We rent mowing machines to contractors who keep embankments and solar parks, and our units are worked hard by people who don't own them.
We need a radio-controlled tracked tool carrier with a flail mower head, so that nobody has to walk a steep bank behind a machine.

1. Number: 150 a year.
2. Engine power 17 kW. Mowing width 1,000 mm, with the height of cut adjustable at least from 25 to 65 mm.
3. It works on slopes up to 50° and holds there when stopped.
4. It travels at 6 km/h or more on level ground and can turn on the spot.
5. Both tracks stay on the ground when one track's end stands 70 mm higher than the other's.
6. The front coupling carries tools up to 150 kg. The operator lifts and tilts them from the transmitter. One person changes a tool without spanners.
7. With the mower on, it is at most 1,350 mm wide and 2,500 mm long, to fit our trailers. While mowing it stays under 1,000 mm high, with everything on it, to pass below solar tables.
8. Mass with mower and full tanks: at most 700 kg.
9. It runs at full power in dry grass and dust, at up to 35 °C.
10. The stop button, the key or a lost radio signal each stop the engine, tool and tracks.
11. The mower's guarding meets EN ISO 4254-12.
12. It can be craned with the mower on, and has a rear towing point that takes the full pull of the tracks.
13. Our depots replace wearing parts with ordinary hand tools.
14. The maker is a steel fabrication shop. There will be no moulds, dies or casting patterns for this machine.

**Design reasoning**

## What a 50° bank asks

I budget 540 kg: 430 for the carrier and 110 for the mower with its bracket.

- **Climbing:** 540 × 9.81 × sin 50° = 4.06 kN along the slope.
- **Pulling on the level:** at a grip of 0.8, 0.8 × 540 × 9.81 = 4.2 kN. Dug in, the motors' peak gives 2 × 400 / 0.115 = 7.0 kN. This is the towing load.
- **Lifting:** 150 kg centred at the rotor, 690 mm ahead of the lift pivot, makes 1.02 kN m.
- **Craning:** if two of four sling legs carry all 540 kg at 45°, each pulls 540 × 9.81 / (2 × cos 45°) = 3.75 kN. I take 4 kN.

Weight must lie low and the tracks far apart. The tracks stand 862 mm between centres, with a hull 416 mm wide between them.

## Five choices that set the layout

| Question | Taken | Alternative | Why it loses |
|---|---|---|---|
| Engine and pumps | In line, lengthwise | Crosswise | The line is 322 + 114 + 358 = 794 mm long; the swing arms leave 862 − 2 × 136 − 80 = 510 mm |
| Track drive | Hydraulic wheel motor on each sprocket | Gearbox with steering clutches | It can't drive one track forward and the other back at any speed |
| Uneven ground | Swinging track frames and a rocking beam | Frames fixed to the hull | A 70 mm step lifts part of a track off the bank |
| Flail drive | Motor behind the rotor, with belts | Motor on the rotor's end | Its 126 mm would stand outside the bearing, past the 627 mm that the belt guard reaches, and knife shocks would go straight into it |
| Lift | One central cylinder | Two at the sides | One has over twice the force needed; a second only adds pins and hoses |

## Turning oil into pull

The sprocket has 10 teeth at 72 mm pitch, so it moves the track 720 mm a turn at a radius of 115 mm. Each side needs:

- 233 N m to climb (4.06 kN / 2 × 0.115 m)
- about 20 N m for rolling, taken as a tenth of the load on the ground
- about 78 N m to turn on the slope, at a sideways grip of 0.8

That is 331 N m. The 200 cm³ motor is rated at 350 and peaks at 400. At a guessed grip of 0.8 that leaves only 6% to the rating, so it isn't shown to be enough: the motors' size must follow from a measured torque.

Each 10 cm³ pump gives 36 L/min at 3,600 rpm. With losses the sprocket turns at 162 rpm: 162 × 0.72 m = 117 m/min, or 7 km/h. Spring-applied brakes of 450 N m hold 2 × 450 / 0.115 = 7.8 kN, against 4.06.

## Keeping two tracks on the ground

Each track frame swings about the sprocket's own axis, on a bush round the motor's housing. With any other pivot the distance from sprocket to idler would change, and the track's tension with it. At the rear, links with ball joints tie both frames to a beam that rocks on a central pin. The beam moves 10° each way before rubber buffers stop it. That lifts one idler 46 mm and lowers the other 42, an 88 mm difference.

A spring of 709 N/mm pushes the idler. At full recoil it is 15 mm short of its free length and presses with 10.6 kN. The track runs 136 mm outboard of the swing arm, so the arm bends sideways with 1.44 kN m, and a turn on the spot adds 0.46. In an 80 × 60 × 4 tube laid flat this makes about 95 MPa, axial load included, against the 355 of S355; the machine's weight and the fatigue of the welds must still be worked in before release.

## Lifting and changing the tool

The 40 mm cylinder pushes 22.6 kN at 180 bar. Its lever about the pivot falls from 137 mm at the bottom to 103 mm at the top, where the load has swung out to 705 mm. The worst case needs 150 × 9.81 × 0.705 / 0.103 = 10.1 kN. Two ribs carry the thrust to the fold of the hull's nose, because the flat belly would flex. A second cylinder, on the mower's own bracket, tilts it 7° each way.

The tool hangs on two hooks. Two hand levers lock it, each held shut by a spring plunger. Five quick couplers join the oil.

## The mower

A 12 cm³ pump feeds the 14 cm³ flail motor: 41 L/min at 180 bar is 12.3 kW. Belts at 1:1 turn the rotor at 2,800 rpm, and the knife tips run on a radius of 128 mm at 37.5 m/s. Twelve knife groups at 83 mm pitch cut 1,002 mm, with neighbours overlapping by 6 mm. Skids with three holes in each ear set the cut at 22, 47 or 72 mm. The hood's lip stands 200 mm ahead of the knives.

Tracks and tool share 17 kW. When engine speed droops, the controller eases the tracks.

## Air without chaff

The engine is air-cooled. Its blower draws through the perforated rear screen, by way of a duct and a pocket in the rear wall, and not from the hot engine bay. Two fans on a hinged deck serve the oil coolers. Shrouds make their air pass through the cores.

## What the shop makes

At 150 a year, laser cutting, folding, turning and welding need no special tooling. Thin sheet gets weld nuts, and bearing and bush seats that welding would distort are finished afterwards.

| Pieces | Material | Process | What it asks of the shape |
|---|---|---|---|
| Hull, posts, shelves | S235 and S355, 3 to 15 mm | Laser, fold, weld | Flat parts and open bends |
| Side hoods, deck | DC01, 2 mm | Laser, fold | Large washers under the hood screws |
| Track frames, lift | S355; roller bridges S235 | Laser, sawn tube, weld | Bores finished after welding |
| Sprockets, skids | Wear steel, 450 HB | Laser | Bolted on, to be replaced |
| Rollers, hubs, axles | C45, S355 | Turning | Seats for one size of ball bearing |
| Knives | 42CrMo4 | Laser, fold, harden, grind | Two edges, so they can be turned round |
| Valve block | Aluminium 6061-T6 | Drilling, milling | Straight holes from five sides |
| Hose gaiter, flap | NBR | Cut from sheet | Flat, under clamping bars |

Engine, pumps, motors, cylinders, tracks, coolers, fans, valves and radio are bought.

## Hoses, leads and stops

Hoses leave the hull through a rubber gaiter. The 1/2 inch pressure hoses bend at 90 mm radius or more. The flail motor's three hoses arch over the coupling in one sleeve. Each track motor's case drains to the tank, so that no pressure stands behind its brake piston.

The electrics draw about 35 A of the alternator's 50. Stop button, key and radio all drop two relays in series: the engine dies, the pumps centre and the brakes close. With a single relay, one welded contact would defeat key and radio. The receiver lets the two pull in only after it has read a force-guided break contact of each as closed, so the starter stays dead while either one sticks.

## Assembly and service

1. Weld and coat the hull; fit beam, motors, track frames and tracks.
2. Join engine and pumps on the bench and lower them in.
3. Add valves, tanks, exhaust, electrics and coolers.
4. Fit the covers, then the lift and mower.

Hatches give on the oil filter and starter. The left hood lifts off over the control panel and carries no lead. Slackening the tension nut lets the idler run back 32 mm to free the track.

## Check against the brief

| Need | Verdict |
|---|---|
| 150 a year, no special tooling | Met |
| 17 kW; 1,000 mm; cut 25 to 65 mm | Met: 17 kW, 1,002 mm, 22 to 72 mm |
| 50° slope | Not met at a grip of 0.8, which holds to atan 0.8 = 39°; to be tested; nose-down only with the mower on the ground |
| 6 km/h, turn on the spot | Met by calculation: 7 km/h; turning to be tested |
| 70 mm step | Met: 88 mm |
| 150 kg tool | Lift force met at both ends of travel; tilt met for the mower, at 110 × 9.81 × 0.295 / 0.234 = 1.4 kN of the cylinder's 13.7, while other tools need a bracket like its own, which stays open until the buyer names them and it is drawn; stability to be tested |
| Tool change without spanners | Met |
| 1,350 × 2,500 × 1,000 mm | Met: about 1,210 × 2,170 × 900 |
| 700 kg | 540 kg by budget; to be weighed |
| Heat and dust; stops; EN ISO 4254-12 | To be tested |
| Craning | Eyes met by calculation: a sling that leans 45° straight inward bends the front eyes' 15 mm posts to 280 × (8/15)² = 80 MPa, where 8 mm would take about 280; the rear eyes' 10 mm posts, even without the rail's help, take 2,830 × 109 / (86 × 10² / 6) = 215 MPa of S355's 355; the rear eyes take a shackle but no hook; lift to be tested |
| Towing | Pin met: 7.0 kN at mid-span of 90 mm bends its 20 mm to 390 × (16/20)³ = 200 MPa, where 16 mm would take 390, past C45's yield; whole hitch to be tested |
| Hand-tool service | Met for tracks, sprockets, knives, belts and skids; ball bearings can be driven out with a drift, as the 26 mm spacer between a track wheel's two shifts aside in its 40 mm bore, and pressed bushes drawn with a screw puller, as their seats run straight through; both to be tried at a depot |

Weak spots:

- With the centre of gravity at an estimated 270 mm, the machine tips sideways at about atan(431/270) = 58°. The beam gives the rear no roll stiffness until it meets a buffer. At 50°, a 70 mm bump under the upper track leaves 3°, less than the atan(88/862) = 6° that the hull can lean before a buffer stops it, so the tracks must stand wider, by what a tilt test shows; this bends the swing arms and the motors' shafts more.
- Nose-down on a 50° bank, the weight bears 270 × tan 50° = 322 mm further forward. With the mower lifted that is probably past the front of the tracks, so the mower must stay on the ground there. Well before it can tip, a tilt sensor in the valve controller blocks lifting. Unless the lift has floated for 5 s, the controller also brings the tracks gently to a stop and lets the lift float until it has: at 21 mm/s the cylinder's 60 mm take 2.9 s, so the mower is then down. A tilt test must set the angle.
- At 50° the ground must give a grip of 1.2, which only lugs that dig in can supply. Short of that it slides, so the tracks must get bolted steel spikes, pull-tested on such a bank; these scar turf, and at a sideways grip of 1.2 a turn there takes 233 + 20 + 117 = 370 N m, past the motors' rated 350.
- Engine lubrication and oil suction at that angle need a tilt test.
- At 600 kg the track motors would pass their rated torque in a turn on the steepest slope, though not their peak; with spikes they would pass that too, at 370 × 600 / 540 = 411 N m.

Two changes are still missing from the model that follows: the wider stand of the tracks, for which the tilt test must give the measure, and the spikes, for which the pull test must give number and length, with track motors rated for a turn on them. I won't release it until both are in and the swing arms are worked out with the machine's weight and the fatigue of their welds.

design.py (build123d, millimetres) builds the pieces and their assembly, and ends with product, the parts list, where each made piece names the folder of its shop programs. Its other words: bodies: what moves as one, the first standing still; joins: how the copies of a body hold; joints: a tree, each at 0 in the pose drawn; stops: copies that meet at the end of a range; loops: pins that close a linkage; couples: gears, screws, belts and cables; rolls: how it runs on the floor; springs: their two ends; cables: drawn only; order: each copy with the way it comes from, and how far; show: about six seconds of the product at work; along: threaded on before the wire is fixed; bends: pressed aside as the other moves; yearly: how many are made in a year; spec: the ratings, loads, sizes and flows of such a product; drives: what moves each axis; tools: tool points with their payload. Part 1 of 7:

FILE: design.py
"""Radio-controlled tracked tool carrier, 17 kW, with a 1,000 mm flail head. x to the right, y forward, z up."""
from functools import cache
from math import acos, atan2, cos, degrees, dist, pi, radians, sin, sqrt, tan

from build123d import *


SIDES = (-1, 1)  # left, right
SKIN, PANEL, PLATE, BRACKET, LUG, POST, ARM, FLANGE = 2, 3, 4, 6, 8, 10, 12, 15  # sheet and plate gauges
CLEAR = {3: 3.4, 4: 4.5, 5: 5.5, 6: 6.6, 8: 9, 10: 11, 12: 13.5, 16: 17.5}  # clearance holes
TAPPED = 24  # depth of a blind M10 thread
WELD_NUT = {4: (9, 3.5), 6: (11, 5), 8: (14, 6.5), 10: (17, 8)}  # DIN 929: flats, height
NUT_HOLE = {4: 6, 6: 8, 8: 10.5, 10: 12.5}  # for their pilots
G14, G38, G12 = (13.2, 1.337), (16.7, 1.337), (21, 1.814)  # pipe threads to ISO 228: diameter, pitch
STUD_END = {G14: 12, G38: 12, G12: 14}  # ISO 1179-2, each with its captive seal

# Hull
HULL_IN = 204  # half the room between the side plates
HULL_OUT = HULL_IN + PLATE
POST_OUT = HULL_OUT + POST
FLOOR_Z, STEP_Z, SHELF_Z, TOP_Z, DECK_Z = 88, 300, 380, 625, 647  # belly and shelf heights
REAR_Y, FRONT_Y = 128, 950  # outer faces of the lower rear wall and the bulkhead
POCKET_HALF, POCKET_Y, POCKET_Z, BLOWER_HOLE = 140, 58, 132, 206  # the cooling air comes down behind the wall: the pocket's outer faces, and the hole round the blower's screen
DUCT_HALF, DUCT_KNEE_Z, DUCT_DEEP = 150, 400, 142  # it leads that air from the rear screen; its roof rises at 45 degrees
DUCT_SCREWS = [(s * (DUCT_HALF + 16), 100) for s in SIDES]
NOSE = [(1168, FLOOR_Z), (1196, 165)]
NOSE_DRAIN_Y, NOSE_DRAINS = 980, [(-110, 32), (0, 12), (110, 32)]  # rain leaves the open nose beside the ram's lugs and between them: x and size
DIP_Z = 560  # the side plates' top under the coolers
REAR_EYE, REAR_EYE_R, REAR_EYE_D = (21, 648), 43, 42
FRONT_EYE, FRONT_EYE_R, FRONT_EYE_D, FRONT_POST_X = (985, 635), 33, 42, 182.5
POST_REAR_Y, POST_SCREW = -32, (-17, 468)
RAIL_Y = (19, 60)  # the rail over the screen
CROSS_Y = (377, 429)  # the cross channel ahead of the deck
CROSS_SCREWS = [(sum(CROSS_Y) / 2 + s * 9, 606) for s in SIDES]
GUSSET_Y = (130, 500, 870)
HOSE_WINDOW, GAITER_RIM, GAITER_W = (320, 124, 258), 18, 342  # in the bulkhead: width, height, z of its middle; a rubber gaiter shuts it, and fits between the front posts
GAITER_SCREW_X, GAITER_SCREW_Z = (-158, -55, 55, 158), [HOSE_WINDOW[2] + s * (HOSE_WINDOW[1] + GAITER_RIM) / 2 for s in SIDES]
HOSE_WAYS = {"left A": (-120, 226, 28), "left B": (-88, 216, 28), "right A": (88, 231, 28), "right B": (120, 216, 28), "left brake": (-16, 233, 15), "right brake": (16, 233, 15), "service": (-16, 263, 16),
             "left drain": (-54, 214, 15), "right drain": (54, 214, 15), "service return": (-134, 286, 20), "tool": (112, 263, 28), "tool return": (142, 296, 28), "loom": (-104, 276, 22)}  # x, z and size of the gaiter's holes
BAY_WINDOWS, SILL_Z = ((90, 420, 525), (470, 660, 585), (700, 900, 585)), 398  # in the side plates: from y, to y, top; their lower edge
ROCKER_SILL = (260, 382)  # from this y on the first window reaches down to this z, so that the rocker covers lift off
TRIM_L = 140  # of the edge trim behind it, where the leads cross
HATCH_AT, HATCH, HATCH_COVER = (380, 228), (150, 110), (196, 134)  # to the oil filter and drain cock on the right, and the starter on the left
HATCH_SCREWS = [(HATCH_AT[0] + s * 86, HATCH_AT[1] + e * 32) for s in SIDES for e in SIDES]

# Hoods, panels and screen
HOOD_LINE = [(205, TOP_Z), (319, TOP_Z), (411, 573), (403, 378)]  # inner edge, crease, shoulder, hem
HOOD_REAR_Y = 8
HOOD_SCREW_X, HOOD_SCREW_Y = (275, 266), (22, 928)  # on top: rear, front
SHOULDER_SCREW_S, SHOULDER_SCREW_Y = 62, (28, 926)  # s runs down the shoulder from the crease
SKIRT_SCREW_S, SKIRT_SCREW_Y = 171, (150, 480, 810)
VENT, VENT_PITCH, VENT_START = (50, 5), (62, 12), (67, 92)  # shoulder slots: size, pitch, first (y, s)
VENT_ROWS = (7, 7, 6, 6, 5, 5, 5, 4, 4, 4, 3, 3, 3, 3)
TOP_VENT, TOP_VENT_PITCH, TOP_VENT_START, TOP_VENT_ROWS = (54, 6), (73, 13), (262, 848), (1, 1, 1, 3, 3, 3, 3)
GAUGE_AT, GAUGE_HOLE = (-297, 573), 28
BLANK_AT, BLANK_D, BLANK_SCREWS = (-243, 628), 76, [(-243, 674), (-243, 582)]
CORNER_FLANGE, CORNER_LOW_Z = 45, 306
LOUVRE_X, LOUVRE_TOP_Z, LOUVRE_PITCH, LOUVRE_W, LOUVRES, LONGEST = 236, 589, 11, 5, 22, 11
LOUVRE_ENDS = (304, 385, 295)  # outer ends of the top, the longest and the lowest slot
CENTRE_HALF, CENTRE_REAR, CENTRE_FRONT, CENTRE_LIP = 211, (432, 718), (FRONT_Y, 629), 20
CENTRE_SLOPE = degrees(atan2(CENTRE_REAR[1] - CENTRE_FRONT[1], CENTRE_FRONT[0] - CENTRE_REAR[0]))
CENTRE_LONG = dist(CENTRE_REAR, CENTRE_FRONT)
CENTRE_WINDOW, CENTRE_BAR, CENTRE_SCREW_S = (186, 450), 18, 502
CENTRE_TAB_Y, CENTRE_HOOK = (470, 500), 10  # its tabs hook under the side hoods
SCREEN_HALF, SCREEN_Y, MESH = 204, -25, 1
MESH_HOLE, MESH_PITCH, MESH_COLUMNS, MESH_ROWS = 3.5, (6.5, 5.6), 60, (56, 5)  # rows in the face and in the top
SCREEN_TAB_X, SCREEN_TAB_W = 140, 30
LATCH_X, LATCH_Y, LATCH_RISE, KEEPER_Y, LATCH_HOLES = 131, 31, 13, 2, 36
LATCH_SCREWS = [(s * 12, 15) for s in SIDES]
DECK_X, DECK_Y = (-190, 297), (68, 365)
FAN_X, FAN_Y, FAN_RING, FAN_THROAT, FAN_FEET = (-68, 177), 192, 230, 216, (210, 128)
FAN_PLUGS = [(-164, 312), (270, 312)]
FAN_PLUG_SCREWS = [(x, y + 15) for x, y in FAN_PLUGS]
FAN_GROMMETS, GROMMET = [(-100, 344), (206, 344)], (12, 8)  # places; hole and bore
LOCK_AT, LOCK_HOLE, LOCK_CAM_Z = (55, 93), 20.2, 628
DECK_HINGE_X, DECK_HINGE, HINGE_HOLES = (-152, 160), (371, DECK_Z + 5), (32, 36)
HINGE_SCREWS = [[(x + s * HINGE_HOLES[0] / 2, DECK_HINGE[0] + e * HINGE_HOLES[1] / 2) for x in DECK_HINGE_X for s in SIDES] for e in SIDES]  # in the deck, in the cross channel
CONSOLE_AT, CONSOLE = (-258, 257), (82, 322, 20)  # control panel: its middle and its size; it stands on a bracket, through a window in the hood
STOP_AT, STOP_SCREWS = (0, -111), [(0, -138), (13, -84)]  # these places lie about the panel's middle
KEY_AT, BUTTON_AT, SPARE_AT, METER_AT, SOCKET_AT = (-19, -30), (16, -22), (5, -53), (0, 70), (0, 120)
LAMP_Y, LAMP_PITCH, SOCKET_PITCH = 14, 15, 32
CONSOLE_SCREWS, BRACKET_SCREWS = (58, 298), [(y, 543) for y in (110, 240)]  # of the panel on its bracket, and of this on the side plate

# Tracks: rubber, 150 x 72 x 34
TRACK_X, TRACK_W, TRACK_PITCH, TRACK_LINKS, TEETH = 431, 150, 72, 34, 10
TRACK_IN, TRACK_BAND, TRACK_OUT = 105, 124, 150  # radii: running face, carcass, lug tips
AXLE_Z, IDLER_Y = TRACK_OUT, 210
TRACK_SPAN = (TRACK_LINKS - TEETH) * TRACK_PITCH / 2
SPROCKET_Y = IDLER_Y + TRACK_SPAN  # the drive at the front
HORN_X, HORN_H, TRACK_WINDOW = (14, 25), 17, (18, 42)  # the guide horns either side of the sprocket's windows
TREAD_IN = HORN_X[1] + 2  # rollers and idlers straddle the horns, and run on the plain band outside them
ROLLER_D, ROLLER_Y, ROLLER_CORE, ROLLER_EDGE = 120, (552, 714, 876), 66, 1.5
ROLLER_Z = AXLE_Z - TRACK_IN + ROLLER_D / 2
HUB_D, HUB_SHOULDER, HUB_W, AXLE_D = 62, 70, 90, 20
B6204 = (20, 47, 14)  # ball bearing 6204: bore, outside, width
AXLE_SEAT = AXLE_D - 0.03  # g6 with its zinc: the inner rings stand still, and slide on
BEARING_SEAT, LINK_SEAT = B6204[1] - 0.02, 21.97  # N7 for the 6204, P7 for the GE12
WHEEL_BORE, IDLER_T, IDLER_HOLES = 40, ARM, (34, 67, 6)  # between the bearings; each of an idler's two discs, and its holes: size, radius, count
IDLER_CAP, ROLLER_CAP, CAP_D = 4, 11.5, 56
CHANNEL_IN, CHANNEL_Z, CHANNEL_Y, BRIDGE_Y = HUB_W / 2 + ROLLER_CAP, (78, 205), (172, 935), 345
CHANNEL_OUT = CHANNEL_IN + LUG
RECOIL, RUN_BACK, TAKE_UP = 9, 32, 12  # the idler gives to a stone; with the tension nut slackened it runs back to free the track; it takes up the track's stretch
FORK_WEB_Y, SPRING_FITTED, SPRING_PRELOAD = 322, 58, 6
TENSION_NUT_Y = FORK_WEB_Y + FLANGE + 8 + RUN_BACK + SPRING_PRELOAD  # this much free thread lies between it and the lock nut
SPRING_Y = TENSION_NUT_Y + 14.8 + 3  # ahead of the nut and its washer
SWING_X, SWING_Z, SWING_TUBE, SWING_Y = 295, 160, (80, 60, 4), (110, 1008)  # the tube lies flat, as a skid turn bends it sideways
OUTRIGGER_Y, CROSS_TUBE = (400, 790), (40, 60, 4)
MOTOR_FLANGE, MOTOR_BOLTS, MOTOR_BODY, MOTOR_NOSE, MOTOR_SHAFT = (156, 108, 14), (124, 76), 100, 76, 32
TRUNNION_X = HULL_OUT + MOTOR_FLANGE[2]
TRUNNION_D, JOURNAL_D, RING_D, RING_BORE, RING_W, TRUNNION_END = 108, 95, 120, 100, 100, 356
SPROCKET_HUB_X, SPROCKET_HUB_L, SPROCKET_PILOT, SPROCKET_PCD = 392, 54, 60, 88
SPROCKET_FLANGE, SPROCKET_BOLTS = (110, 14), range(30, 360, 60)

# Rocking beam and hitch
BEAM_Z, BEAM_H, BEAM_SWING = 230, 56, 10
BEAM_LINE = [(-303, 98), (-248, 98), (-120, -30), (120, -30), (248, 98), (303, 98)]  # its rear face from above
BEAM_HUB_Y, BEAM_HUB_D, BEAM_PIN_D, BEAM_BUSH = (-36, 20), 42, 40, (30, 34, 25)
BEAM_KNEE, BEAM_FACE_X = (103, 17), 10  # where its front face bends, and where each half of this ends over the hub
LINK_TOP, LINK_LOW, LINK_Y, LINK_W = (283, 240), (315, 175), 86, 34
LINK_L = dist(LINK_TOP, LINK_LOW)
BUFFER_D, BUFFER_H, BUFFER_Y = 25, 15, 16
BUFFER_X = (STEP_Z - BUFFER_H - BEAM_Z - BEAM_H / 2 / cos(radians(BEAM_SWING))) / tan(radians(BEAM_SWING)) - BUFFER_D / 2
HITCH_LUG_X, HITCH_NECK_Z, HITCH_Y, PIVOT_PLATE_Y = 70, 274, -52, 21
CLEVIS_W, CLEVIS_Z, CLEVIS_TIP, HITCH_PIN_Y, HITCH_PIN_D = 78, (208, 304), -137, -117, 20
HITCH_SCREWS = [(s * 16, 278) for s in SIDES]
R_CLIP_WIRE, R_CLIP_HOLE, R_CLIP_Z = 4, 4.5, CLEVIS_Z[0] - 5  # an R-clip under the lower jaw keeps the pin in
HANDLE_D, HANDLE_TURN = 12, 146

# Engine and pumps
ENGINE_AT, ENGINE_BASE, ENGINE_FEET = (0, 450, 247), 127, [(s * 95, y) for s in SIDES for y in (-35, -165)]
ENGINE_PILOT, ENGINE_PCD, CRANK_D, COLLECTOR_X, DRAIN_COCK = 146, 165, 25.4, 120, (150, -40)
JAW_Y = (16, 51, 71, 106)  # from the engine's face: the size 28 coupling's two hubs of 35, and 20 between them
BELL_L, BELL_D, BELL_FLANGE = JAW_Y[3] + 8, 132, (190, 12)
PUMP_PILOT, PUMP_BOLTS, PUMP_SHAFT = 82.55, 106.4, 19  # SAE A two-bolt flange
PUMP_AT = (0, ENGINE_AT[1] + BELL_L, ENGINE_AT[2])
STAY_AT = (34, PUMP_AT[1] + 344, PUMP_AT[2])  # the tapped hole in the last pump's side
GASKET = 1.5
EXHAUST_AT, EXHAUST_D, EXHAUST_BEND, EXHAUST_BOLTS = (90, ENGINE_AT[1] + GASKET, 455), 32, 64, 64
SILENCER_AT, SILENCER_D, SILENCER_L, SILENCER_INLET_Y, SILENCER_FEET = (322, 650, EXHAUST_AT[2]), 120, 340, 570, (90, 376)
BELLOWS_L, BELLOWS_D, BELLOWS_LAP = 80, 44, 6  # it takes the pipe's growth and the engine's shake
FOOT_BUSH = (6.4, 10, 3.3)  # the silencer's front feet slide on these as it grows
TAIL_Y, TAIL_END_X = 780, 421  # the tail pipe ends outside the hood
SHIELD_X, SHIELD_Y, SHIELD_ROOF_Y, SHIELD_FOOT_Y = (240, 392), (610, 880), 460, (420, 444)  # its inner and outer wall; the inner wall's ends; where the roof begins; the outer wall's foot
FILTER_AT, FILTER_BOLT_X = (0, 505, 612), 165
COOLER_Y, COOLER, COOLER_FEET = 206, (200, 220, 42), (150, 244)
TRAY_SCREW_X, TRAY_SCREW_Z = (-90, 90), 608
SHROUD_H, SHROUD_SEAM = DECK_Z - SKIN - DIP_Z - PANEL - COOLER[2] - 3, 0.2  # from the deck to 3 mm over the cooler; the gap that is welded

# Tanks, valves and electrics
FUEL_AT, FUEL_SIZE = (-299, 685, SHELF_Z), (170, 446, 196)  # 14 litres
TANK_FOOT = 12
OIL_AT, OIL_SIZE = (0, FRONT_Y - PLATE - TANK_FOOT, 470), (380, 200, 240)  # 17 litres; its base faces the bulkhead
OIL_WALL = PANEL  # its flat sides bear the breather's 0.35 bar at 110 MPa
TANK_EAR, BOSS_D, BOSS_H, BOSS_HOLE = 26, 36, 18, 22
SPIGOT_AT, SPIGOT_D, SPIGOT_L, SPIGOT_BEAD = (-322, 538), 50, 67, 52
CAP_Y, CAP_LEAN, CAP_RISE, CAP_CLAMP = 1012, 19, 96, 44  # the cap's top and the loop clamp, up the elbow
SUCTION_X, SUCTION_D, SUCTION_L, BAFFLE_Z = -72, 32, 35, 135
MANIFOLD, MANIFOLD_Z = (232, 80, 110), 515
MANIFOLD_SCREWS = [(s * 106, e * 44) for s in SIDES for e in SIDES]
COUPLER_X = (-86, -48, -7, 38, 80)  # top link out and in, case drain, tool pressure, tool return
PRESSURE_Y, WORK_Y, RETURN_Y, VALVE_Z, GALLERY_D = 20, 40, 60, 20, 11.8  # the three levels of every cavity; the rows of valves
VALVES = [(x, VALVE_Z) for x in COUPLER_X] + [(x, -VALVE_Z) for x in COUPLER_X[:2]]  # one under each coupler, and two for the lift
RISER_X = sum(COUPLER_X[:2]) / 2  # here the service oil comes in and goes out
BATTERY_AT, BATTERY = (-303, 346, SHELF_Z + SKIN), (126, 166, 175)
STRAP_FEET, STRAP_W, PAD_SQUEEZE = 158, 30, 0.8
STRAP_LINE = (BATTERY[0] / 2 + 0.2, BATTERY[2] + PLATE - PAD_SQUEEZE, STRAP_FEET / 2 + 10)  # inside: half its width, its height, and where a foot ends
BOX_AT, BOX, BOARD, BOARD_HOLES, BOARD_Z = (-303, 88, SHELF_Z), (140, 120, 52), (124, 90, 1.6), (112, 78), 10
CONTROLLER_AT, RECEIVER_AT, SCAVENGE_AT = (-303, 208, SHELF_Z), (303, 90, SHELF_Z), (303, 290, SHELF_Z)
UNIT_FEET = 160  # between the two screws of each boxed unit
FUSES_AT, FUSES_FEET, ANTENNA_AT = (57, 450), 116, (300, 480)
CLIPS = {12: (-1, 1, [(240, 300), (480, 300), (720, 300)]), 20: (1, 1, [(250, 140), (480, 140)]), 14: (-1, 1, [(445, 562)]), 5: (1, -1, [(430, 560), (680, 590)])}  # by size: side, inside (1) or outside its plate, and y, z of the eyes
RETURN_GRIP = (445, 515)  # y, z of the clip that holds the return hose on the left wall, away from the exhaust collector
LOOM_GRIP = (-106, 372)  # x, z of the clip that holds the loom where it comes out of the bulkhead

# Lift and quick coupling
LIFT_AT, LIFT_ARM_X = (990, 330), 197
RAM_BASE, RAM_ROD, RAM_LUG_X, RAM_RIB_Z = (985, 150), (1178, 318), 17, 132
RAM_CLOSED, RAM_STROKE, PIN_D, PIN_HEAD = 245, 60, 20, 28
COUPLING_Y, COUPLING_Z = 1211, (225, 470)
LIFT_TUBE_AT = (1168, 375)
LEVER_AT, LEVER_LEAN, LEVER_UP, LEVER_DOWN, LEVER_W = (160, 420), 5, 206, 150, 25
LEVER_Y = COUPLING_Y - 2 - LUG / 2
CHEEK_X, LOCK_LUG_Z, HOOK_DEPTH = 129, (248, 300), 18
HOOK_PLAY, TONGUE_PLAY = 1.5, 2  # behind the coupling plate, and on each side of a lever's tongue, before the powder coat
CATCH_ARM, CATCH_TRAVEL = 100, 5  # an index plunger holds each lever shut, this far below its pivot
CATCH_AT = (LEVER_AT[0] - CATCH_ARM * sin(radians(LEVER_LEAN)), LEVER_AT[1] - CATCH_ARM * cos(radians(LEVER_LEAN)))
TOOL_Y = COUPLING_Y + POST
TILT_AT, TILT_BASE, TILT_FALL, TILT_LONG = (1385, 235), (1300, 530), 22, 275
TILT_ROD = (TILT_BASE[0] + TILT_LONG * cos(radians(TILT_FALL)), TILT_BASE[1] - TILT_LONG * sin(radians(TILT_FALL)))
BRACKET_TUBES = [(1268, 435), (1268, 262)]

# Flail head
HEAD_IN = 530
HEAD_OUT = HEAD_IN + BRACKET
HEAD_LINE = [(1530, 100), (1530, 235), (1605, 322), (1700, 322), (2005, 190), (2012, 140)]  # the hood's outside; its lip stands 200 ahead of the knives, to EN ISO 4254-12
ROTOR_AT, ROTOR_TUBE, ROTOR_HALF, ROTOR_SHAFT = (1680, 150), (89, 5), 515, 30
FLAIL_PIN_R, FLAIL_L, FLAIL_W, FLAIL_PITCH, FLAIL_GAP, FLAIL_BUSH_D = 68, 60, 30, 83, 10.5, 15
FLAIL_TURNS = (0, 90, 180, 270, 0, 180, 270, 90, 180, 270, 90, 0)  # balanced in force and couple, and no two neighbours in line
UCF206 = (108, 83)  # flanged bearing unit: side, bolt spacing
DRIVE_AT, DRIVE_BOLTS, PULLEY_D, PULLEY_X, PULLEY_W = (1459, 215), 72, 123.5, 596, 35  # pulleys SPA 118 to DIN 2211
DRIVE_X, BELT_TRAVEL = HEAD_IN - LUG, 20  # the motor's plate slides this far forward to take the belt, and as far back to tighten it
SLIDE_SCREWS, JACK_AT = [(1425, 277), (1487, 277), (1404, 153)], (DRIVE_X - 17, 1415, 124)  # its screws, and the rear face of its jack lug
GAUGE_ROLLER_AT, GAUGE_ROLLER = (1462, 44.5), (89, 4)
HEAD_TUBE_AT, HEAD_LOW_Z = (1500, 128), 22
SKID_SCREWS, SKID_TOP, CUT_STEPS = [(1400, 45), (1800, 45)], 72, (0, 25, 50)  # the skids carry the gauge roller, and are set down by these steps: a cut of 22, 47 or 72
FLAP_SCREW_X = (-480, -240, 0, 240, 480)
GUARD_LINE = [(1400, 122), (1354, 218), (1407, 314), (1556, 314), (1764, 204), (1764, 100), (1738, 76), (1610, 76)]
GUARD_X, GUARD_POST, GUARD_POSTS = 622, (14, 2.5), [(1556, 292), (1580, 182)]

RADIO_AT, RADIO_TURN, RADIO_LEAN = (-12, 355.5, DECK_Z), -20, 24


# ---- Drawing tools ----
X, Y, Z = (1, 0, 0), (0, 1, 0), (0, 0, 1)
LEFT, BACK, DOWN = (-1, 0, 0), (0, -1, 0), (0, 0, -1)
UP = (Align.CENTER, Align.CENTER, Align.MIN)
CUT = Mode.SUBTRACT


def bend_radius(t):
    return t if t < BRACKET else 1.25 * t


def beside(points, by):
    """The polyline that runs at a distance to the left of the given one."""
    p = [Vector(*q[:2]) for q in points]
    left = [Vector(a.Y - b.Y, b.X - a.X).normalized() for a, b in zip(p, p[1:])]
    moved = [q + (m + n) * (by / (1 + m.dot(n))) for q, m, n in zip(p, left[:1] + left, left + left[-1:])]
    return [(q.X, q.Y) for q in moved]


def about(origin, points):
    """Points measured from origin; a third figure, the corner's radius, is kept."""
    return [(p[0] - origin[0], p[1] - origin[1], *p[2:]) for p in points]


class Outline(BaseSketchObject):
    """A face through corners (u, v), or (u, v, radius) where they are round."""

    def __init__(self, *corners, mode=Mode.ADD):
        p, ends, edges = [Vector(*c[:2]) for c in corners], [], []
        for k, corner in enumerate(corners):
            r = corner[2] if len(corner) > 2 else 0
            back, on = (p[k - 1] - p[k]).normalized(), (p[(k + 1) % len(p)] - p[k]).normalized()
            half = acos(max(-1, min(1, back.dot(on)))) / 2
            ends.append((p[k] + back * (r / tan(half)), p[k] + on * (r / tan(half))))
            if r:
                edges.append(Edge.make_three_point_arc(ends[k][0], p[k] + (back + on).normalized() * (r / sin(half) - r), ends[k][1]))
        edges += [Edge.make_line(a[1], b[0]) for a, b in zip(ends, ends[1:] + ends[:1]) if (a[1] - b[0]).length > 1e-6]
        face = Face(Wire.combine(edges)[0])
        super().__init__(face if face.normal_at().Z > 0 else -face, mode=mode)


class Strip(Outline):
    """The section of a folded sheet: one face follows the line, the metal lies to its left (to its right if t is negative)."""

    def __init__(self, line, t, r=None, mode=Mode.ADD):
        r = r or bend_radius(abs(t))
        outer = [((b[0] - a[0]) * (c[1] - b[1]) - (b[1] - a[1]) * (c[0] - b[0])) * t > 0 for a, b, c in zip(line, line[1:], line[2:])]
        near, far = ([0, *(r + abs(t) * (o == side) for o in outer), 0] for side in (True, False))
        super().__init__(*[(*q, f) for q, f in zip(line, near)], *[(*q, f) for q, f in zip(beside(line, t), far)][::-1], mode=mode)


class Flange(BasePartObject):
    """A square fold along the sheet's edge from a to b, both on the face that becomes the outside of the bend."""

    def __init__(self, a, b, out, up, height, t):
        a, b, reach = Vector(a), Vector(b), bend_radius(t) + t
        with BuildSketch(Plane(a, x_dir=out, z_dir=Vector(out).cross(Vector(up)))) as section:
            Strip([(0, 0), (reach, 0), (reach, height)], t)
        super().__init__(Solid.extrude(section.sketch.face(), b - a))


class Block(BasePartObject):
    """A box over three spans, its edges along an axis rounded."""

    def __init__(self, x, y, z, r=0, along=Axis.Z, mode=Mode.ADD):
        box = Solid.make_box(*(max(s) - min(s) for s in (x, y, z)), Plane((min(x), min(y), min(z))))
        super().__init__(box.fillet(r, box.edges().filter_by(along)) if r else box, mode=mode)


class Round(BasePartObject):
    """A cylinder that stands on a point."""

    def __init__(self, d, start, way, length, mode=Mode.ADD):
        super().__init__(Solid.make_cylinder(d / 2, length, Plane(start, z_dir=way)), mode=mode)


class Hexagon(BasePartObject):
    """A hexagon bar that stands on a point."""

    def __init__(self, flats, start, way, length, mode=Mode.ADD):
        corners = [Plane(start, z_dir=way).from_local_coords((flats / sqrt(3) * cos(k * pi / 3), flats / sqrt(3) * sin(k * pi / 3))) for k in range(6)]
        super().__init__(Solid.extrude(Face(Wire.make_polygon(corners)), Vector(way).normalized() * length), mode=mode)


def round_tube(d, wall, length):
    with BuildPart() as tube:
        Cylinder(d / 2, length)
        Hole(d / 2 - wall)
    return tube.part


def both(half):
    return (-half, half)


def at(point, way=Z, x=None):
    """A place whose z axis points the given way."""
    return Location(Plane(point, x_dir=x, z_dir=way))


def hood_face(side, k):
    """The plane of a side hood's shoulder (k = 1) or skirt (2): x runs down it from its upper edge, z points out."""
    (x0, z0), (x1, z1) = HOOD_LINE[k:k + 2]
    return Plane((side * x0, 0, z0), x_dir=(side * (x1 - x0), 0, z1 - z0), z_dir=(side * (z0 - z1), 0, x1 - x0))


def on_hood(side, k, s, y, lift=0):
    return hood_face(side, k).location * Pos(s, side * y, lift)


def tank_screws(size):
    return [(s * (size[0] / 2 - 40), e * (size[1] / 2 + TANK_EAR / 2)) for s in SIDES for e in SIDES]


def grid(size, middle=(0, 0)):
    return [(middle[0] + s * size[0] / 2, middle[1] + e * size[1] / 2) for s in SIDES for e in SIDES]


CENTRE_TOP = Plane((0, *CENTRE_REAR)).rotated((-CENTRE_SLOPE, 0, 0))  # the centre hood's top, from its rear edge
HOOD_INSIDE = beside(HOOD_LINE, -SKIN)
FLAP_FACE = Plane((0, *HEAD_LINE[-1]), x_dir=X, z_dir=(0, HEAD_LINE[-2][1] - HEAD_LINE[-1][1], HEAD_LINE[-1][0] - HEAD_LINE[-2][0]))  # y points down the hood's lip
UNIT_SCREWS = {side: [(unit[0] + e * UNIT_FEET / 2, unit[1]) for unit in units for e in SIDES] for side, units in zip(SIDES, ((BOX_AT, CONTROLLER_AT), (RECEIVER_AT, SCAVENGE_AT)))}
STRAP_SCREWS = [(BATTERY_AT[0] + e * STRAP_FEET / 2, BATTERY_AT[1]) for e in SIDES]
FUEL_SCREWS = [(FUEL_AT[0] + u, FUEL_AT[1] + v) for u, v in tank_screws(FUEL_SIZE)]
SILENCER_SCREWS = grid(SILENCER_FEET, SILENCER_AT)
SHIELD_SCREWS = [(SHIELD_X[0] - 18, SHIELD_Y[0] + 25), (SHIELD_X[0] - 18, SHIELD_Y[1] - 25), (SHIELD_X[1] - 16, sum(SHIELD_FOOT_Y) / 2)]


# ---- Hull ----
@cache
def make_side_plate():
    low, top = FLOOR_Z - PLATE, TOP_Z - SKIN
    with BuildPart() as plate:
        with BuildSketch(Plane.YZ):
            Outline((REAR_Y - 6, low, 6), (NOSE[0][0] + 4, low, 10), (1204, 172, 10), (1165, 226, 20), (1024, 240, 20), (1024, 364, 32), (FRONT_Y + 6, 375, 10),
                    (FRONT_Y + 6, 560), (FRONT_Y, 566), (FRONT_Y, top), (CROSS_Y[0] - 4, top, 4), (CROSS_Y[0] - 4, DIP_Z, 10), (24, DIP_Z, 4), (24, STEP_Z), (REAR_Y - 6, STEP_Z, 6))
            (y0, y1, z1), (dip_y, dip_z) = BAY_WINDOWS[0], ROCKER_SILL
            Outline((y0, SILL_Z, 25), (dip_y, SILL_Z, 10), (dip_y + SILL_Z - dip_z, dip_z, 10), (y1, dip_z, 15), (y1, z1, 25), (y0, z1, 25), mode=CUT)
            for y0, y1, z1 in BAY_WINDOWS[1:]:
                Outline((y0, SILL_Z, 25), (y1, SILL_Z, 25), (y1, z1, 25), (y0, z1, 25), mode=CUT)
            with Locations(HATCH_AT):
                RectangleRounded(*HATCH, 25, mode=CUT)
            with Locations(*HATCH_SCREWS, *BRACKET_SCREWS):
                Circle(NUT_HOLE[6] / 2, mode=CUT)
            with Locations((SPROCKET_Y, AXLE_Z)):
                Circle((MOTOR_BODY + 2) / 2, mode=CUT)
                with GridLocations(*MOTOR_BOLTS, 2, 2):
                    Circle(CLEAR[12] / 2, mode=CUT)
            with Locations(LIFT_AT):
                Circle((PIN_D + 0.3) / 2, mode=CUT)
            with Locations(*CROSS_SCREWS):
                Circle(CLEAR[6] / 2, mode=CUT)
        extrude(amount=PLATE / 2, both=True)
    return plate.part


@cache
def make_hatch_cover():
    with BuildPart() as cover:
        with BuildSketch(Plane.YZ):
            RectangleRounded(*HATCH_COVER, 20)
            with Locations(*about(HATCH_AT, HATCH_SCREWS)):
                Circle(CLEAR[6] / 2, mode=CUT)
        extrude(amount=SKIN / 2, both=True)
    return cover.part


@cache
def make_belly_plate():
    with BuildPart() as belly:
        with BuildSketch(Plane.YZ):
            Strip([(REAR_Y, STEP_Z), (REAR_Y, FLOOR_Z), *NOSE], PLATE)
        extrude(amount=HULL_IN, both=True)
        with Locations(*[(x, ENGINE_AT[1] + y, FLOOR_Z) for x, y in [*ENGINE_FEET, DRAIN_COCK]], (0, 760, FLOOR_Z)):
            Hole(32 / 2, PLATE)  # to reach the engine screws, and to drain the engine and the hull
        for x, d in NOSE_DRAINS:
            Round(d, (x, NOSE_DRAIN_Y, FLOOR_Z), Z, PLATE, CUT)
        Round(BLOWER_HOLE, (0, REAR_Y, ENGINE_AT[2]), Y, PLATE, CUT)
        Block(both(BLOWER_HOLE / 2), (REAR_Y, REAR_Y + PLATE), (ENGINE_AT[2], STEP_Z), mode=CUT)
    return belly.part


@cache
def make_intake_pocket():
    """It gives the engine's blower 66 mm of free air, and carries the hitch lugs and the beam's pin."""
    reach, deep = 2 * PLATE, REAR_Y - POCKET_Y
    half, low = POCKET_HALF - reach, POCKET_Z + reach
    with BuildPart() as pocket:
        Block(both(half), (POCKET_Y, POCKET_Y + PLATE), (low, STEP_Z))
        Flange((2 - half, POCKET_Y, low), (half - 2, POCKET_Y, low), DOWN, Y, deep, PLATE)
        for s in SIDES:
            Flange((s * half, POCKET_Y, low + 2), (s * half, POCKET_Y, STEP_Z), (s, 0, 0), Y, deep, PLATE)
        Round(BEAM_PIN_D + 0.4, (0, POCKET_Y, BEAM_Z), Y, PLATE, CUT)
    return pocket.part


@cache
def make_blower_duct():
    """It stands on the step, so that the blower draws through the rear screen and not from the hot bay."""
    y, reach = REAR_Y + PLATE, 2 * SKIN
    half, low, (_, foot_y) = DUCT_HALF - reach, STEP_Z + PLATE + reach, DUCT_SCREWS[0]
    with BuildPart() as duct:
        with BuildSketch(Plane.YZ):
            Strip([(y, low - reach), (y, DUCT_KNEE_Z), (y - DUCT_DEEP, DUCT_KNEE_Z + DUCT_DEEP)], SKIN)
        extrude(amount=half, both=True)
        Round(BLOWER_HOLE, (0, y, ENGINE_AT[2]), BACK, SKIN, CUT)
        for s in SIDES:
            Flange((s * half, y, low), (s * half, y, DUCT_KNEE_Z - reach), (s, 0, 0), BACK, reach + 1, SKIN)
            with BuildSketch(Plane.YZ.offset(s * (DUCT_HALF - SKIN / 2))):
                Outline((y - reach, low), (y - reach, DUCT_KNEE_Z - reach), (y - 2 * reach, DUCT_KNEE_Z - reach), (y - 2 * reach, DUCT_KNEE_Z + 2 * reach), (y - DUCT_DEEP, DUCT_KNEE_Z + DUCT_DEEP), (y - DUCT_DEEP, low))
            extrude(amount=SKIN / 2, both=True)
            Flange((s * (DUCT_HALF - SKIN), foot_y - 15, low), (s * (DUCT_HALF - SKIN), foot_y + 15, low), DOWN, (s, 0, 0), 28, SKIN)
        with Locations(*[(u, v, low - SKIN) for u, v in DUCT_SCREWS]):
            Hole(CLEAR[6] / 2, SKIN)
    return duct.part


@cache
def make_rear_step():
    with BuildPart() as step:
        with BuildSketch():
            Outline((-HULL_OUT, SCREEN_Y - 6), (HULL_OUT, SCREEN_Y - 6), (HULL_OUT, 23), (HULL_IN, 23), (HULL_IN, REAR_Y + PLATE), (-HULL_IN, REAR_Y + PLATE), (-HULL_IN, 23), (-HULL_OUT, 23))
            with Locations(*[(s * SCREEN_TAB_X, SCREEN_Y + MESH + SKIN / 2 + 0.6) for s in SIDES]):
                Rectangle(SCREEN_TAB_W + 1, 4, mode=CUT)  # the screen's tabs stand here
            with Locations(*[(s * BUFFER_X, BUFFER_Y) for s in SIDES]):
                Circle(CLEAR[6] / 2, mode=CUT)
            with Locations((0, REAR_Y + PLATE)):
                RectangleRounded(2 * (POCKET_HALF - PLATE), 2 * (REAR_Y - POCKET_Y), PLATE, mode=CUT)  # over the intake pocket
            with Locations(*DUCT_SCREWS):
                Circle(NUT_HOLE[6] / 2, mode=CUT)
        extrude(amount=PLATE)
    return step.part


@cache
def make_rear_post():
    (y, z), r = REAR_EYE, REAR_EYE_R
    with BuildPart() as post:
        with BuildSketch(Plane.YZ):
            Outline((POST_REAR_Y, 280, 8), (8, 280, 8), (32, STEP_Z + 6), (y + r, STEP_Z + 6, 6), (y + r, z + r, r), (y - r, z + r, r), (POST_REAR_Y, 600, 100))
            with Locations(REAR_EYE):
                Circle(REAR_EYE_D / 2, mode=CUT)
            with Locations(POST_SCREW):
                Circle(8 / 2, mode=CUT)
        extrude(amount=POST / 2, both=True)
    return post.part


@cache
def make_front_post():
    (y, z), r = FRONT_EYE, FRONT_EYE_R
    with BuildPart() as post:
        with BuildSketch(Plane.YZ):
            Outline((FRONT_Y, 245), (985, 260, 10), (1024, 300, 25), (1024, 360, 25), (990, 410, 40), (990, 570, 30), (y + r, 605, 30), (y + r, z + r, r), (y - r, z + r, r), (y - r, 618), (FRONT_Y, 616))
            with Locations(FRONT_EYE):
                Circle(FRONT_EYE_D / 2, mode=CUT)
            with Locations(LIFT_AT):
                Circle((PIN_D + 0.3) / 2, mode=CUT)
        extrude(amount=FLANGE / 2, both=True)
    return post.part


@cache
def make_bulkhead():
    under = CENTRE_TOP.offset(-SKIN)
    lip, corner = under.from_local_coords((0, CENTRE_SCREW_S - 18)), CENTRE_FRONT[1] - SKIN / cos(radians(CENTRE_SLOPE))
    with BuildPart() as wall:
        with BuildSketch(Plane.YZ):
            Strip([(FRONT_Y, FLOOR_Z + PLATE), (FRONT_Y, corner), (lip.Y, lip.Z)], PLATE)
        extrude(amount=HULL_IN, both=True)
        with BuildSketch(Plane.XZ.offset(-FRONT_Y)):
            with Locations((0, HOSE_WINDOW[2])):
                RectangleRounded(*HOSE_WINDOW[:2], 25)
            with Locations(*[(u, OIL_AT[2] + v) for u, v in tank_screws(OIL_SIZE)]):
                Circle(CLEAR[8] / 2)
            with Locations(*[(u, MANIFOLD_Z + v) for u, v in MANIFOLD_SCREWS]):
                Circle(NUT_HOLE[8] / 2)
            with Locations(*[(x, z) for x in GAITER_SCREW_X for z in GAITER_SCREW_Z]):
                Circle(NUT_HOLE[6] / 2)
        extrude(amount=PLATE, mode=CUT)
        with Locations(under.location * Pos(0, CENTRE_SCREW_S)):
            Hole(NUT_HOLE[6] / 2, PLATE)
    return wall.part


@cache
def make_hose_gaiter():
    """It keeps the mower's chaff out of the hull; its holes stretch over the hoses' nuts."""
    _, h, z = HOSE_WINDOW
    with BuildPart() as gaiter:
        with BuildSketch(Plane.XZ):
            with Locations((0, z)):
                RectangleRounded(GAITER_W, h + 2 * GAITER_RIM, 5)
            for u, v, d in [*HOSE_WAYS.values(), *((u, v, CLEAR[6]) for u in GAITER_SCREW_X for v in GAITER_SCREW_Z)]:
                with Locations((u, v)):
                    Circle(d / 2, mode=CUT)
        extrude(amount=-PLATE)
    return gaiter.part


@cache
def make_gaiter_bar():
    with BuildPart() as bar:
        with BuildSketch(Plane.XZ):
            RectangleRounded(GAITER_W, GAITER_RIM, 5)
            with Locations(*[(x, 0) for x in GAITER_SCREW_X]):
                Circle(CLEAR[6] / 2, mode=CUT)
        extrude(amount=-PANEL)
    return bar.part


@cache
def make_pump_stay():
    """It takes the weight of the pump stack's far end; its wide hole takes up the hull's tolerance."""
    floor, wall = FLOOR_Z + PLATE, FRONT_Y - PLATE
    y, z = STAY_AT[1:]
    with BuildPart() as stay:
        with BuildSketch(Plane.YZ):
            Outline(*about((y, z), [(y - 60, floor), (wall - 8, floor), (wall, floor + 8), (wall, HOSE_WINDOW[2] - HOSE_WINDOW[1] / 2 - 6), (y + 15, z + 16, 12), (y - 15, z + 16, 12), (y - 15, z - 70, 30)]))
            Circle(CLEAR[12] / 2, mode=CUT)
        extrude(amount=BRACKET)
    return stay.part


@cache
def make_motor_doubler():
    """It leads the track's loads into the belly plate, its nose and the bulkhead."""
    _, corner, nose = beside([(FRONT_Y, FLOOR_Z), *NOSE], PLATE)
    with BuildPart() as doubler:
        with BuildSketch():
            Outline(*about((SPROCKET_Y, AXLE_Z), [(FRONT_Y, corner[1] + 8), (FRONT_Y + 8, corner[1]), (*corner, 8), nose, (1160, 212, 16), (992, 212, 16), (FRONT_Y, 170)]))
            Circle((MOTOR_BODY + 0.4) / 2, mode=CUT)
            with GridLocations(*MOTOR_BOLTS, 2, 2):
                Circle(12 / 2, mode=CUT)
        extrude(amount=ARM / 2, both=True)
    return doubler.part


@cache
def make_engine_bed():
    top = ENGINE_AT[2] - ENGINE_BASE
    with BuildPart() as bed:
        with BuildSketch(Plane.XZ):
            Strip([(135, FLOOR_Z + PLATE), (135, top), (-135, top), (-135, FLOOR_Z + PLATE)], PLATE)
        extrude(amount=195)
        with Locations(*[(x, y, top) for x, y in ENGINE_FEET]):
            Hole(CLEAR[10] / 2, PLATE)
    return bed.part


@cache
def make_rear_rail():
    with BuildPart() as rail:
        with BuildSketch(Plane.YZ):
            Strip([(RAIL_Y[1], DECK_Z - 55), (RAIL_Y[1], DECK_Z), (RAIL_Y[0], DECK_Z), (RAIL_Y[0], DECK_Z - 18)], PANEL)
        extrude(amount=HULL_OUT, both=True)
        with Locations(*[(s * LATCH_X + u, LATCH_Y + v, DECK_Z) for s in SIDES for u, v in LATCH_SCREWS]):
            Hole(NUT_HOLE[4] / 2, PANEL)
        for x in TRAY_SCREW_X:
            Round(NUT_HOLE[6], (x, RAIL_Y[1], TRAY_SCREW_Z), BACK, PANEL, CUT)
        Block((LOCK_AT[0] - 30, LOCK_AT[0] + 30), (RAIL_Y[1] - PANEL, RAIL_Y[1]), (LOCK_CAM_Z - 4, LOCK_CAM_Z + 3), mode=CUT)  # for the lock's cam
    return rail.part


@cache
def make_cross_channel():
    (y0, y1), reach = CROSS_Y, 2 * PANEL
    half = HULL_IN - reach
    with BuildPart() as channel:
        Block(both(half), (y0 + reach, y1 - reach), (DECK_Z - PANEL, DECK_Z))
        Flange((2 - half, y0 + reach, DECK_Z), (half - 2, y0 + reach, DECK_Z), BACK, DOWN, 52, PANEL)
        Flange((2 - half, y1 - reach, DECK_Z), (half - 2, y1 - reach, DECK_Z), Y, DOWN, 52, PANEL)
        for s in SIDES:
            Flange((s * half, y0 + reach + 2, DECK_Z), (s * half, y1 - reach - 2, DECK_Z), (s, 0, 0), DOWN, 58, PANEL)
            for screw in CROSS_SCREWS:
                Round(NUT_HOLE[6], (s * HULL_IN, *screw), (-s, 0, 0), PANEL, CUT)
            Round(NUT_HOLE[6], (s * FILTER_BOLT_X, y1, FILTER_AT[2]), BACK, PANEL, CUT)
        for x in TRAY_SCREW_X:
            Round(NUT_HOLE[6], (x, y0, TRAY_SCREW_Z), Y, PANEL, CUT)
        with Locations(*[(x, y, DECK_Z) for x, y in HINGE_SCREWS[1]]):
            Hole(NUT_HOLE[4] / 2, PANEL)
    return channel.part


@cache
def make_cooler_tray():
    y0, y1, reach = RAIL_Y[1], CROSS_Y[0], 2 * PANEL
    with BuildPart() as tray:
        with BuildSketch(Plane.XY.offset(DIP_Z)):
            Outline((DECK_X[0], y0 + reach), (286, y0 + reach, 6), (286, y1 - reach - 16, 6), (200, y1 - reach - 16, 4), (200, y1 - reach), (DECK_X[0], y1 - reach))
            with Locations(*[(x, COOLER_Y) for x in FAN_X]):
                RectangleRounded(COOLER[0] - 20, COOLER[1] - 20, 12, mode=CUT)
                with GridLocations(*COOLER_FEET, 2, 2):
                    Circle(NUT_HOLE[6] / 2, mode=CUT)
        extrude(amount=PANEL)
        for y, out in ((y0 + reach, BACK), (y1 - reach, Y)):
            Flange((-110, y, DIP_Z), (110, y, DIP_Z), out, Z, 59, PANEL)
            for x in TRAY_SCREW_X:
                Round(CLEAR[6], (x, y, TRAY_SCREW_Z), out, reach, CUT)
    return tray.part


def shelf_blank():
    (x1, z1), (x0, z0) = HOOD_INSIDE[2:]
    skirt = lambda z: (x0 + (x1 - x0) * (z - z0) / (z1 - z0), z)
    low = SHELF_Z - PANEL
    with BuildPart() as shelf:
        with BuildSketch(Plane.XZ.offset(-66)):
            Strip([(HULL_OUT, low), skirt(low), skirt(418)], PANEL)
        extrude(amount=66 - FRONT_Y + CORNER_FLANGE + 3)
        Block((POST_OUT + 8, x0 - 10), (PANEL + 1, 66), (low, SHELF_Z))
        Block((HULL_OUT, x0 - 10), (FRONT_Y - CORNER_FLANGE - 3, FRONT_Y - PANEL), (low, SHELF_Z))
        with Locations(*[on_hood(1, 2, SKIRT_SCREW_S, y) for y in SKIRT_SCREW_Y]):
            Hole(NUT_HOLE[8] / 2, SKIN + PANEL)
    return shelf.part


@cache
def make_right_shelf():
    with BuildPart() as shelf:
        add(shelf_blank())
        with Locations(*[(x, y, SHELF_Z) for x, y in UNIT_SCREWS[1] + SILENCER_SCREWS + SHIELD_SCREWS]):
            Hole(NUT_HOLE[6] / 2, PANEL)
    return shelf.part


@cache
def make_left_shelf():
    with BuildPart() as shelf:
        add(shelf_blank())
        mirror(about=Plane.YZ, mode=Mode.REPLACE)
        with Locations(*[(x, y, SHELF_Z) for x, y in UNIT_SCREWS[-1] + STRAP_SCREWS]):
            Hole(NUT_HOLE[6] / 2, PANEL)
        with Locations(*[(x, y, SHELF_Z) for x, y in FUEL_SCREWS]):
            Hole(CLEAR[8] / 2, PANEL)
    return shelf.part


@cache
def make_gusset():
    with BuildPart() as gusset:
        with BuildSketch(Plane.XZ):
            Outline((0, -8), (8, 0), (165, 0), (165, -8), (10, -68), (0, -68))
        extrude(amount=PLATE / 2, both=True)
    return gusset.part


def corner_blank(inner_x, low_z):
    """A corner panel's face at y = 0, with the three flanges ahead of it on which the side hood lies."""
    reach = 2 * PANEL
    line = beside([(inner_x, HOOD_INSIDE[0][1]), *HOOD_INSIDE[1:]], -reach)
    with BuildPart() as panel:
        with BuildSketch(Plane.XZ):
            Outline((inner_x, low_z), *line[::-1])
        extrude(amount=-PANEL)
        for (x0, z0), (x1, z1) in zip(line, line[1:]):
            a, b = Vector(x0, 0, z0), Vector(x1, 0, z1)
            way = (b - a).normalized()
            Flange(a + way * 1.5, b - way * 1.5, (-way.Z, 0, way.X), Y, CORNER_FLANGE, PANEL)
    return panel.part


@cache
def make_right_corner_panel():
    inner = POST_OUT + 2 * PANEL
    with BuildPart() as panel:
        add(corner_blank(inner, CORNER_LOW_Z))
        Flange((inner, PANEL, CORNER_LOW_Z + 4), (inner, PANEL, TOP_Z - 10), LEFT, BACK, PANEL - POST_REAR_Y - 2, PANEL)
        Round(CLEAR[8], (POST_OUT, *POST_SCREW), X, PANEL, CUT)
        with Locations((HOOD_SCREW_X[0], HOOD_SCREW_Y[0], TOP_Z), on_hood(1, 1, SHOULDER_SCREW_S, SHOULDER_SCREW_Y[0])):
            Hole(NUT_HOLE[8] / 2, SKIN + PANEL)
        with BuildSketch(Plane.XZ):
            for k in range(LOUVRES):
                end, run = (LOUVRE_ENDS[0], LONGEST) if k < LONGEST else (LOUVRE_ENDS[2], LOUVRES - 1 - LONGEST)
                length = LOUVRE_ENDS[1] - LOUVRE_X - round((LOUVRE_ENDS[1] - end) * abs(k - LONGEST) / run)
                with Locations((LOUVRE_X + length / 2, LOUVRE_TOP_Z - k * LOUVRE_PITCH)):
                    SlotOverall(length, LOUVRE_W)
        extrude(amount=-PANEL, mode=CUT)
    return panel.part


@cache
def make_left_corner_panel():
    with BuildPart() as panel:
        add(make_right_corner_panel())
        mirror(about=Plane.YZ, mode=Mode.REPLACE)
    return panel.part


def front_blank():
    with BuildPart() as panel:
        add(corner_blank(HULL_OUT, 345))
        with Locations((HOOD_SCREW_X[1], FRONT_Y - HOOD_SCREW_Y[1], TOP_Z), on_hood(1, 1, SHOULDER_SCREW_S, FRONT_Y - SHOULDER_SCREW_Y[1])):
            Hole(NUT_HOLE[8] / 2, SKIN + PANEL)
        mirror(about=Plane.XZ, mode=Mode.REPLACE)
    return panel.part


@cache
def make_right_front_panel():
    with BuildPart() as panel:
        add(front_blank())
        Round(12.3, (ANTENNA_AT[0], 0, ANTENNA_AT[1]), BACK, PANEL, CUT)
    return panel.part


@cache
def make_left_front_panel():
    with BuildPart() as panel:
        add(front_blank())
        mirror(about=Plane.YZ, mode=Mode.REPLACE)
        Round(SPIGOT_D + 14, (SPIGOT_AT[0], 0, SPIGOT_AT[1]), BACK, PANEL, CUT)
    return panel.part


@cache
def make_filler_stay():
    """A loop clamp on it holds the filler elbow under its cap."""
    root = FRONT_Y - CAP_Y + clip_eye(ELBOW_D)[0]
    with BuildPart() as stay:
        with BuildSketch():
            Outline((root, -11), (9, -11, 6), (9, 11, 6), (root, 11))
            Circle(CLEAR[5] / 2, mode=CUT)
        extrude(amount=-PANEL)
    return stay.part

@cache
def make_ram_lug():
    """It runs on as a rib to the fold of the nose, which takes the ram's thrust off the flat of the belly."""
    _, (fold_y, floor), (lip_y, lip_z) = beside([(FRONT_Y, FLOOR_Z), *NOSE], PLATE)
    end_y = fold_y + (lip_y - fold_y) * (RAM_RIB_Z - floor) / (lip_z - floor)
    with BuildPart() as lug:
        with BuildSketch(Plane.YZ):
            Outline(*about(RAM_BASE, [(FRONT_Y, floor + 8), (FRONT_Y + 8, floor), (fold_y, floor, 8), (end_y, RAM_RIB_Z), (1035, RAM_RIB_Z, 40), (1000, 174, 22), (FRONT_Y, 174)]))
            Circle((PIN_D + 0.3) / 2, mode=CUT)
        extrude(amount=LUG / 2, both=True)
    return lug.part


# ---- Hitch and rocking beam ----
@cache
def make_hitch_lug():
    with BuildPart() as lug:
        with BuildSketch(Plane.YZ):
            Outline((POCKET_Y, POCKET_Z + 10), (POCKET_Y, STEP_Z - 8), (POCKET_Y - 8, STEP_Z), (HITCH_Y - 4, STEP_Z, 6), (HITCH_Y - 4, HITCH_NECK_Z, 6), (PIVOT_PLATE_Y - 2, HITCH_NECK_Z, 5), (PIVOT_PLATE_Y - 2, 190, 10))
        extrude(amount=POST / 2, both=True)
    return lug.part


@cache
def make_hitch_bar():
    half = HITCH_LUG_X - POST / 2
    with BuildPart() as bar:
        with BuildSketch(Plane.XZ):
            Outline((-half, HITCH_NECK_Z), (-34, HITCH_NECK_Z), (-28, 266), (28, 266), (34, HITCH_NECK_Z), (half, HITCH_NECK_Z), (half, STEP_Z), (-half, STEP_Z))
            with Locations(*HITCH_SCREWS):
                Circle(10 / 2, mode=CUT)
        extrude(amount=-ARM)
    return bar.part


@cache
def make_clevis():
    (z0, z1), long = CLEVIS_Z, HITCH_Y - CLEVIS_TIP
    with BuildPart() as clevis:
        with BuildSketch(Plane.YZ):
            Strip([(-long, z0), (0, z0), (0, z1), (-long, z1)], BRACKET)
        extrude(amount=CLEVIS_W / 2, both=True)
        with BuildSketch():
            Outline((-CLEVIS_W / 2, 1), (-CLEVIS_W / 2, -long, 32), (CLEVIS_W / 2, -long, 32), (CLEVIS_W / 2, 1))
            with Locations((0, HITCH_PIN_Y - HITCH_Y)):
                Circle((HITCH_PIN_D + 1) / 2, mode=CUT)
        extrude(amount=z1, mode=Mode.INTERSECT)
        for x, z in HITCH_SCREWS:
            Round(CLEAR[10], (x, 0, z), BACK, BRACKET, CUT)
    return clevis.part


@cache
def make_clevis_cheek():
    low, high = CLEVIS_Z[0] + BRACKET, CLEVIS_Z[1] - BRACKET
    with BuildPart() as cheek:
        with BuildSketch(Plane.YZ):
            Outline((-BRACKET, low, 9), (-BRACKET, high, 9), (-50, high), (-42, (low + high) / 2, 40), (-50, low))
        extrude(amount=PLATE / 2, both=True)
    return cheek.part


@cache
def make_hitch_pin():
    with BuildPart() as pin:
        Cylinder(HITCH_PIN_D / 2, CLEVIS_Z[1] - CLEVIS_Z[0] + 14, align=(Align.CENTER, Align.CENTER, Align.MAX))
        chamfer(pin.edges().sort_by(Axis.Z)[0], 3)
        Round(R_CLIP_HOLE, (0, -HITCH_PIN_D, R_CLIP_Z - CLEVIS_Z[1]), Y, 2 * HITCH_PIN_D, CUT)
    return pin.part


@cache
def make_r_clip():
    """Its straight leg goes through the hitch pin along y, and its waved leg springs round the pin."""
    r, tip, eye_y, eye_r = (HITCH_PIN_D + R_CLIP_WIRE) / 2 - 0.2, -17, 35, 7
    wave = [(r * cos(radians(a)), r * sin(radians(a))) for a in (40, 0, -40)]
    with BuildPart() as clip:
        with BuildLine() as path:
            leg = Line((0, tip), (0, eye_y))
            eye = JernArc(leg @ 1, leg % 1, eye_r, -200)
            seat = ThreePointArc(*wave)
            waist = JernArc(seat @ 0, -(seat % 0), R_CLIP_WIRE, -60)
            Spline(eye @ 1, waist @ 1, tangents=(eye % 1, -(waist % 1)))
            lip = JernArc(seat @ 1, seat % 1, R_CLIP_WIRE, 70)
            Line(lip @ 1, lip @ 1 + (lip % 1) * 8)
        with BuildSketch(Plane.XZ.offset(-tip)):
            Circle(R_CLIP_WIRE / 2)
        sweep(path=path.wire())
    return clip.part


HANDLE = (58, 6, 60, 92)  # first straight, bend angle, bend radius, second straight
HANDLE_BUTT = 20  # how far it stands out behind the pin


@cache
def make_hitch_handle():
    first, angle, radius, second = HANDLE
    with BuildPart() as handle:
        with BuildLine() as path:
            butt = Line((-HANDLE_BUTT, 0), (first - HANDLE_BUTT, 0))
            knee = JernArc(butt @ 1, butt % 1, radius, -angle)
            Line(knee @ 1, knee @ 1 + (knee % 1) * second)
        with BuildSketch(Plane.YZ.offset(-HANDLE_BUTT)):
            Circle(HANDLE_D / 2)
        sweep(path=path.line)
    return handle.part


@cache
def make_pivot_plate():
    half = HITCH_LUG_X - POST / 2
    with BuildPart() as plate:
        with BuildSketch(Plane.XZ):
            Outline((-half, -36), (half, -36), (half, STEP_Z - BEAM_Z - 8), (half - 8, STEP_Z - BEAM_Z), (8 - half, STEP_Z - BEAM_Z), (-half, STEP_Z - BEAM_Z - 8))
            Circle((BEAM_PIN_D + 0.4) / 2, mode=CUT)
        extrude(amount=-ARM)
    return plate.part
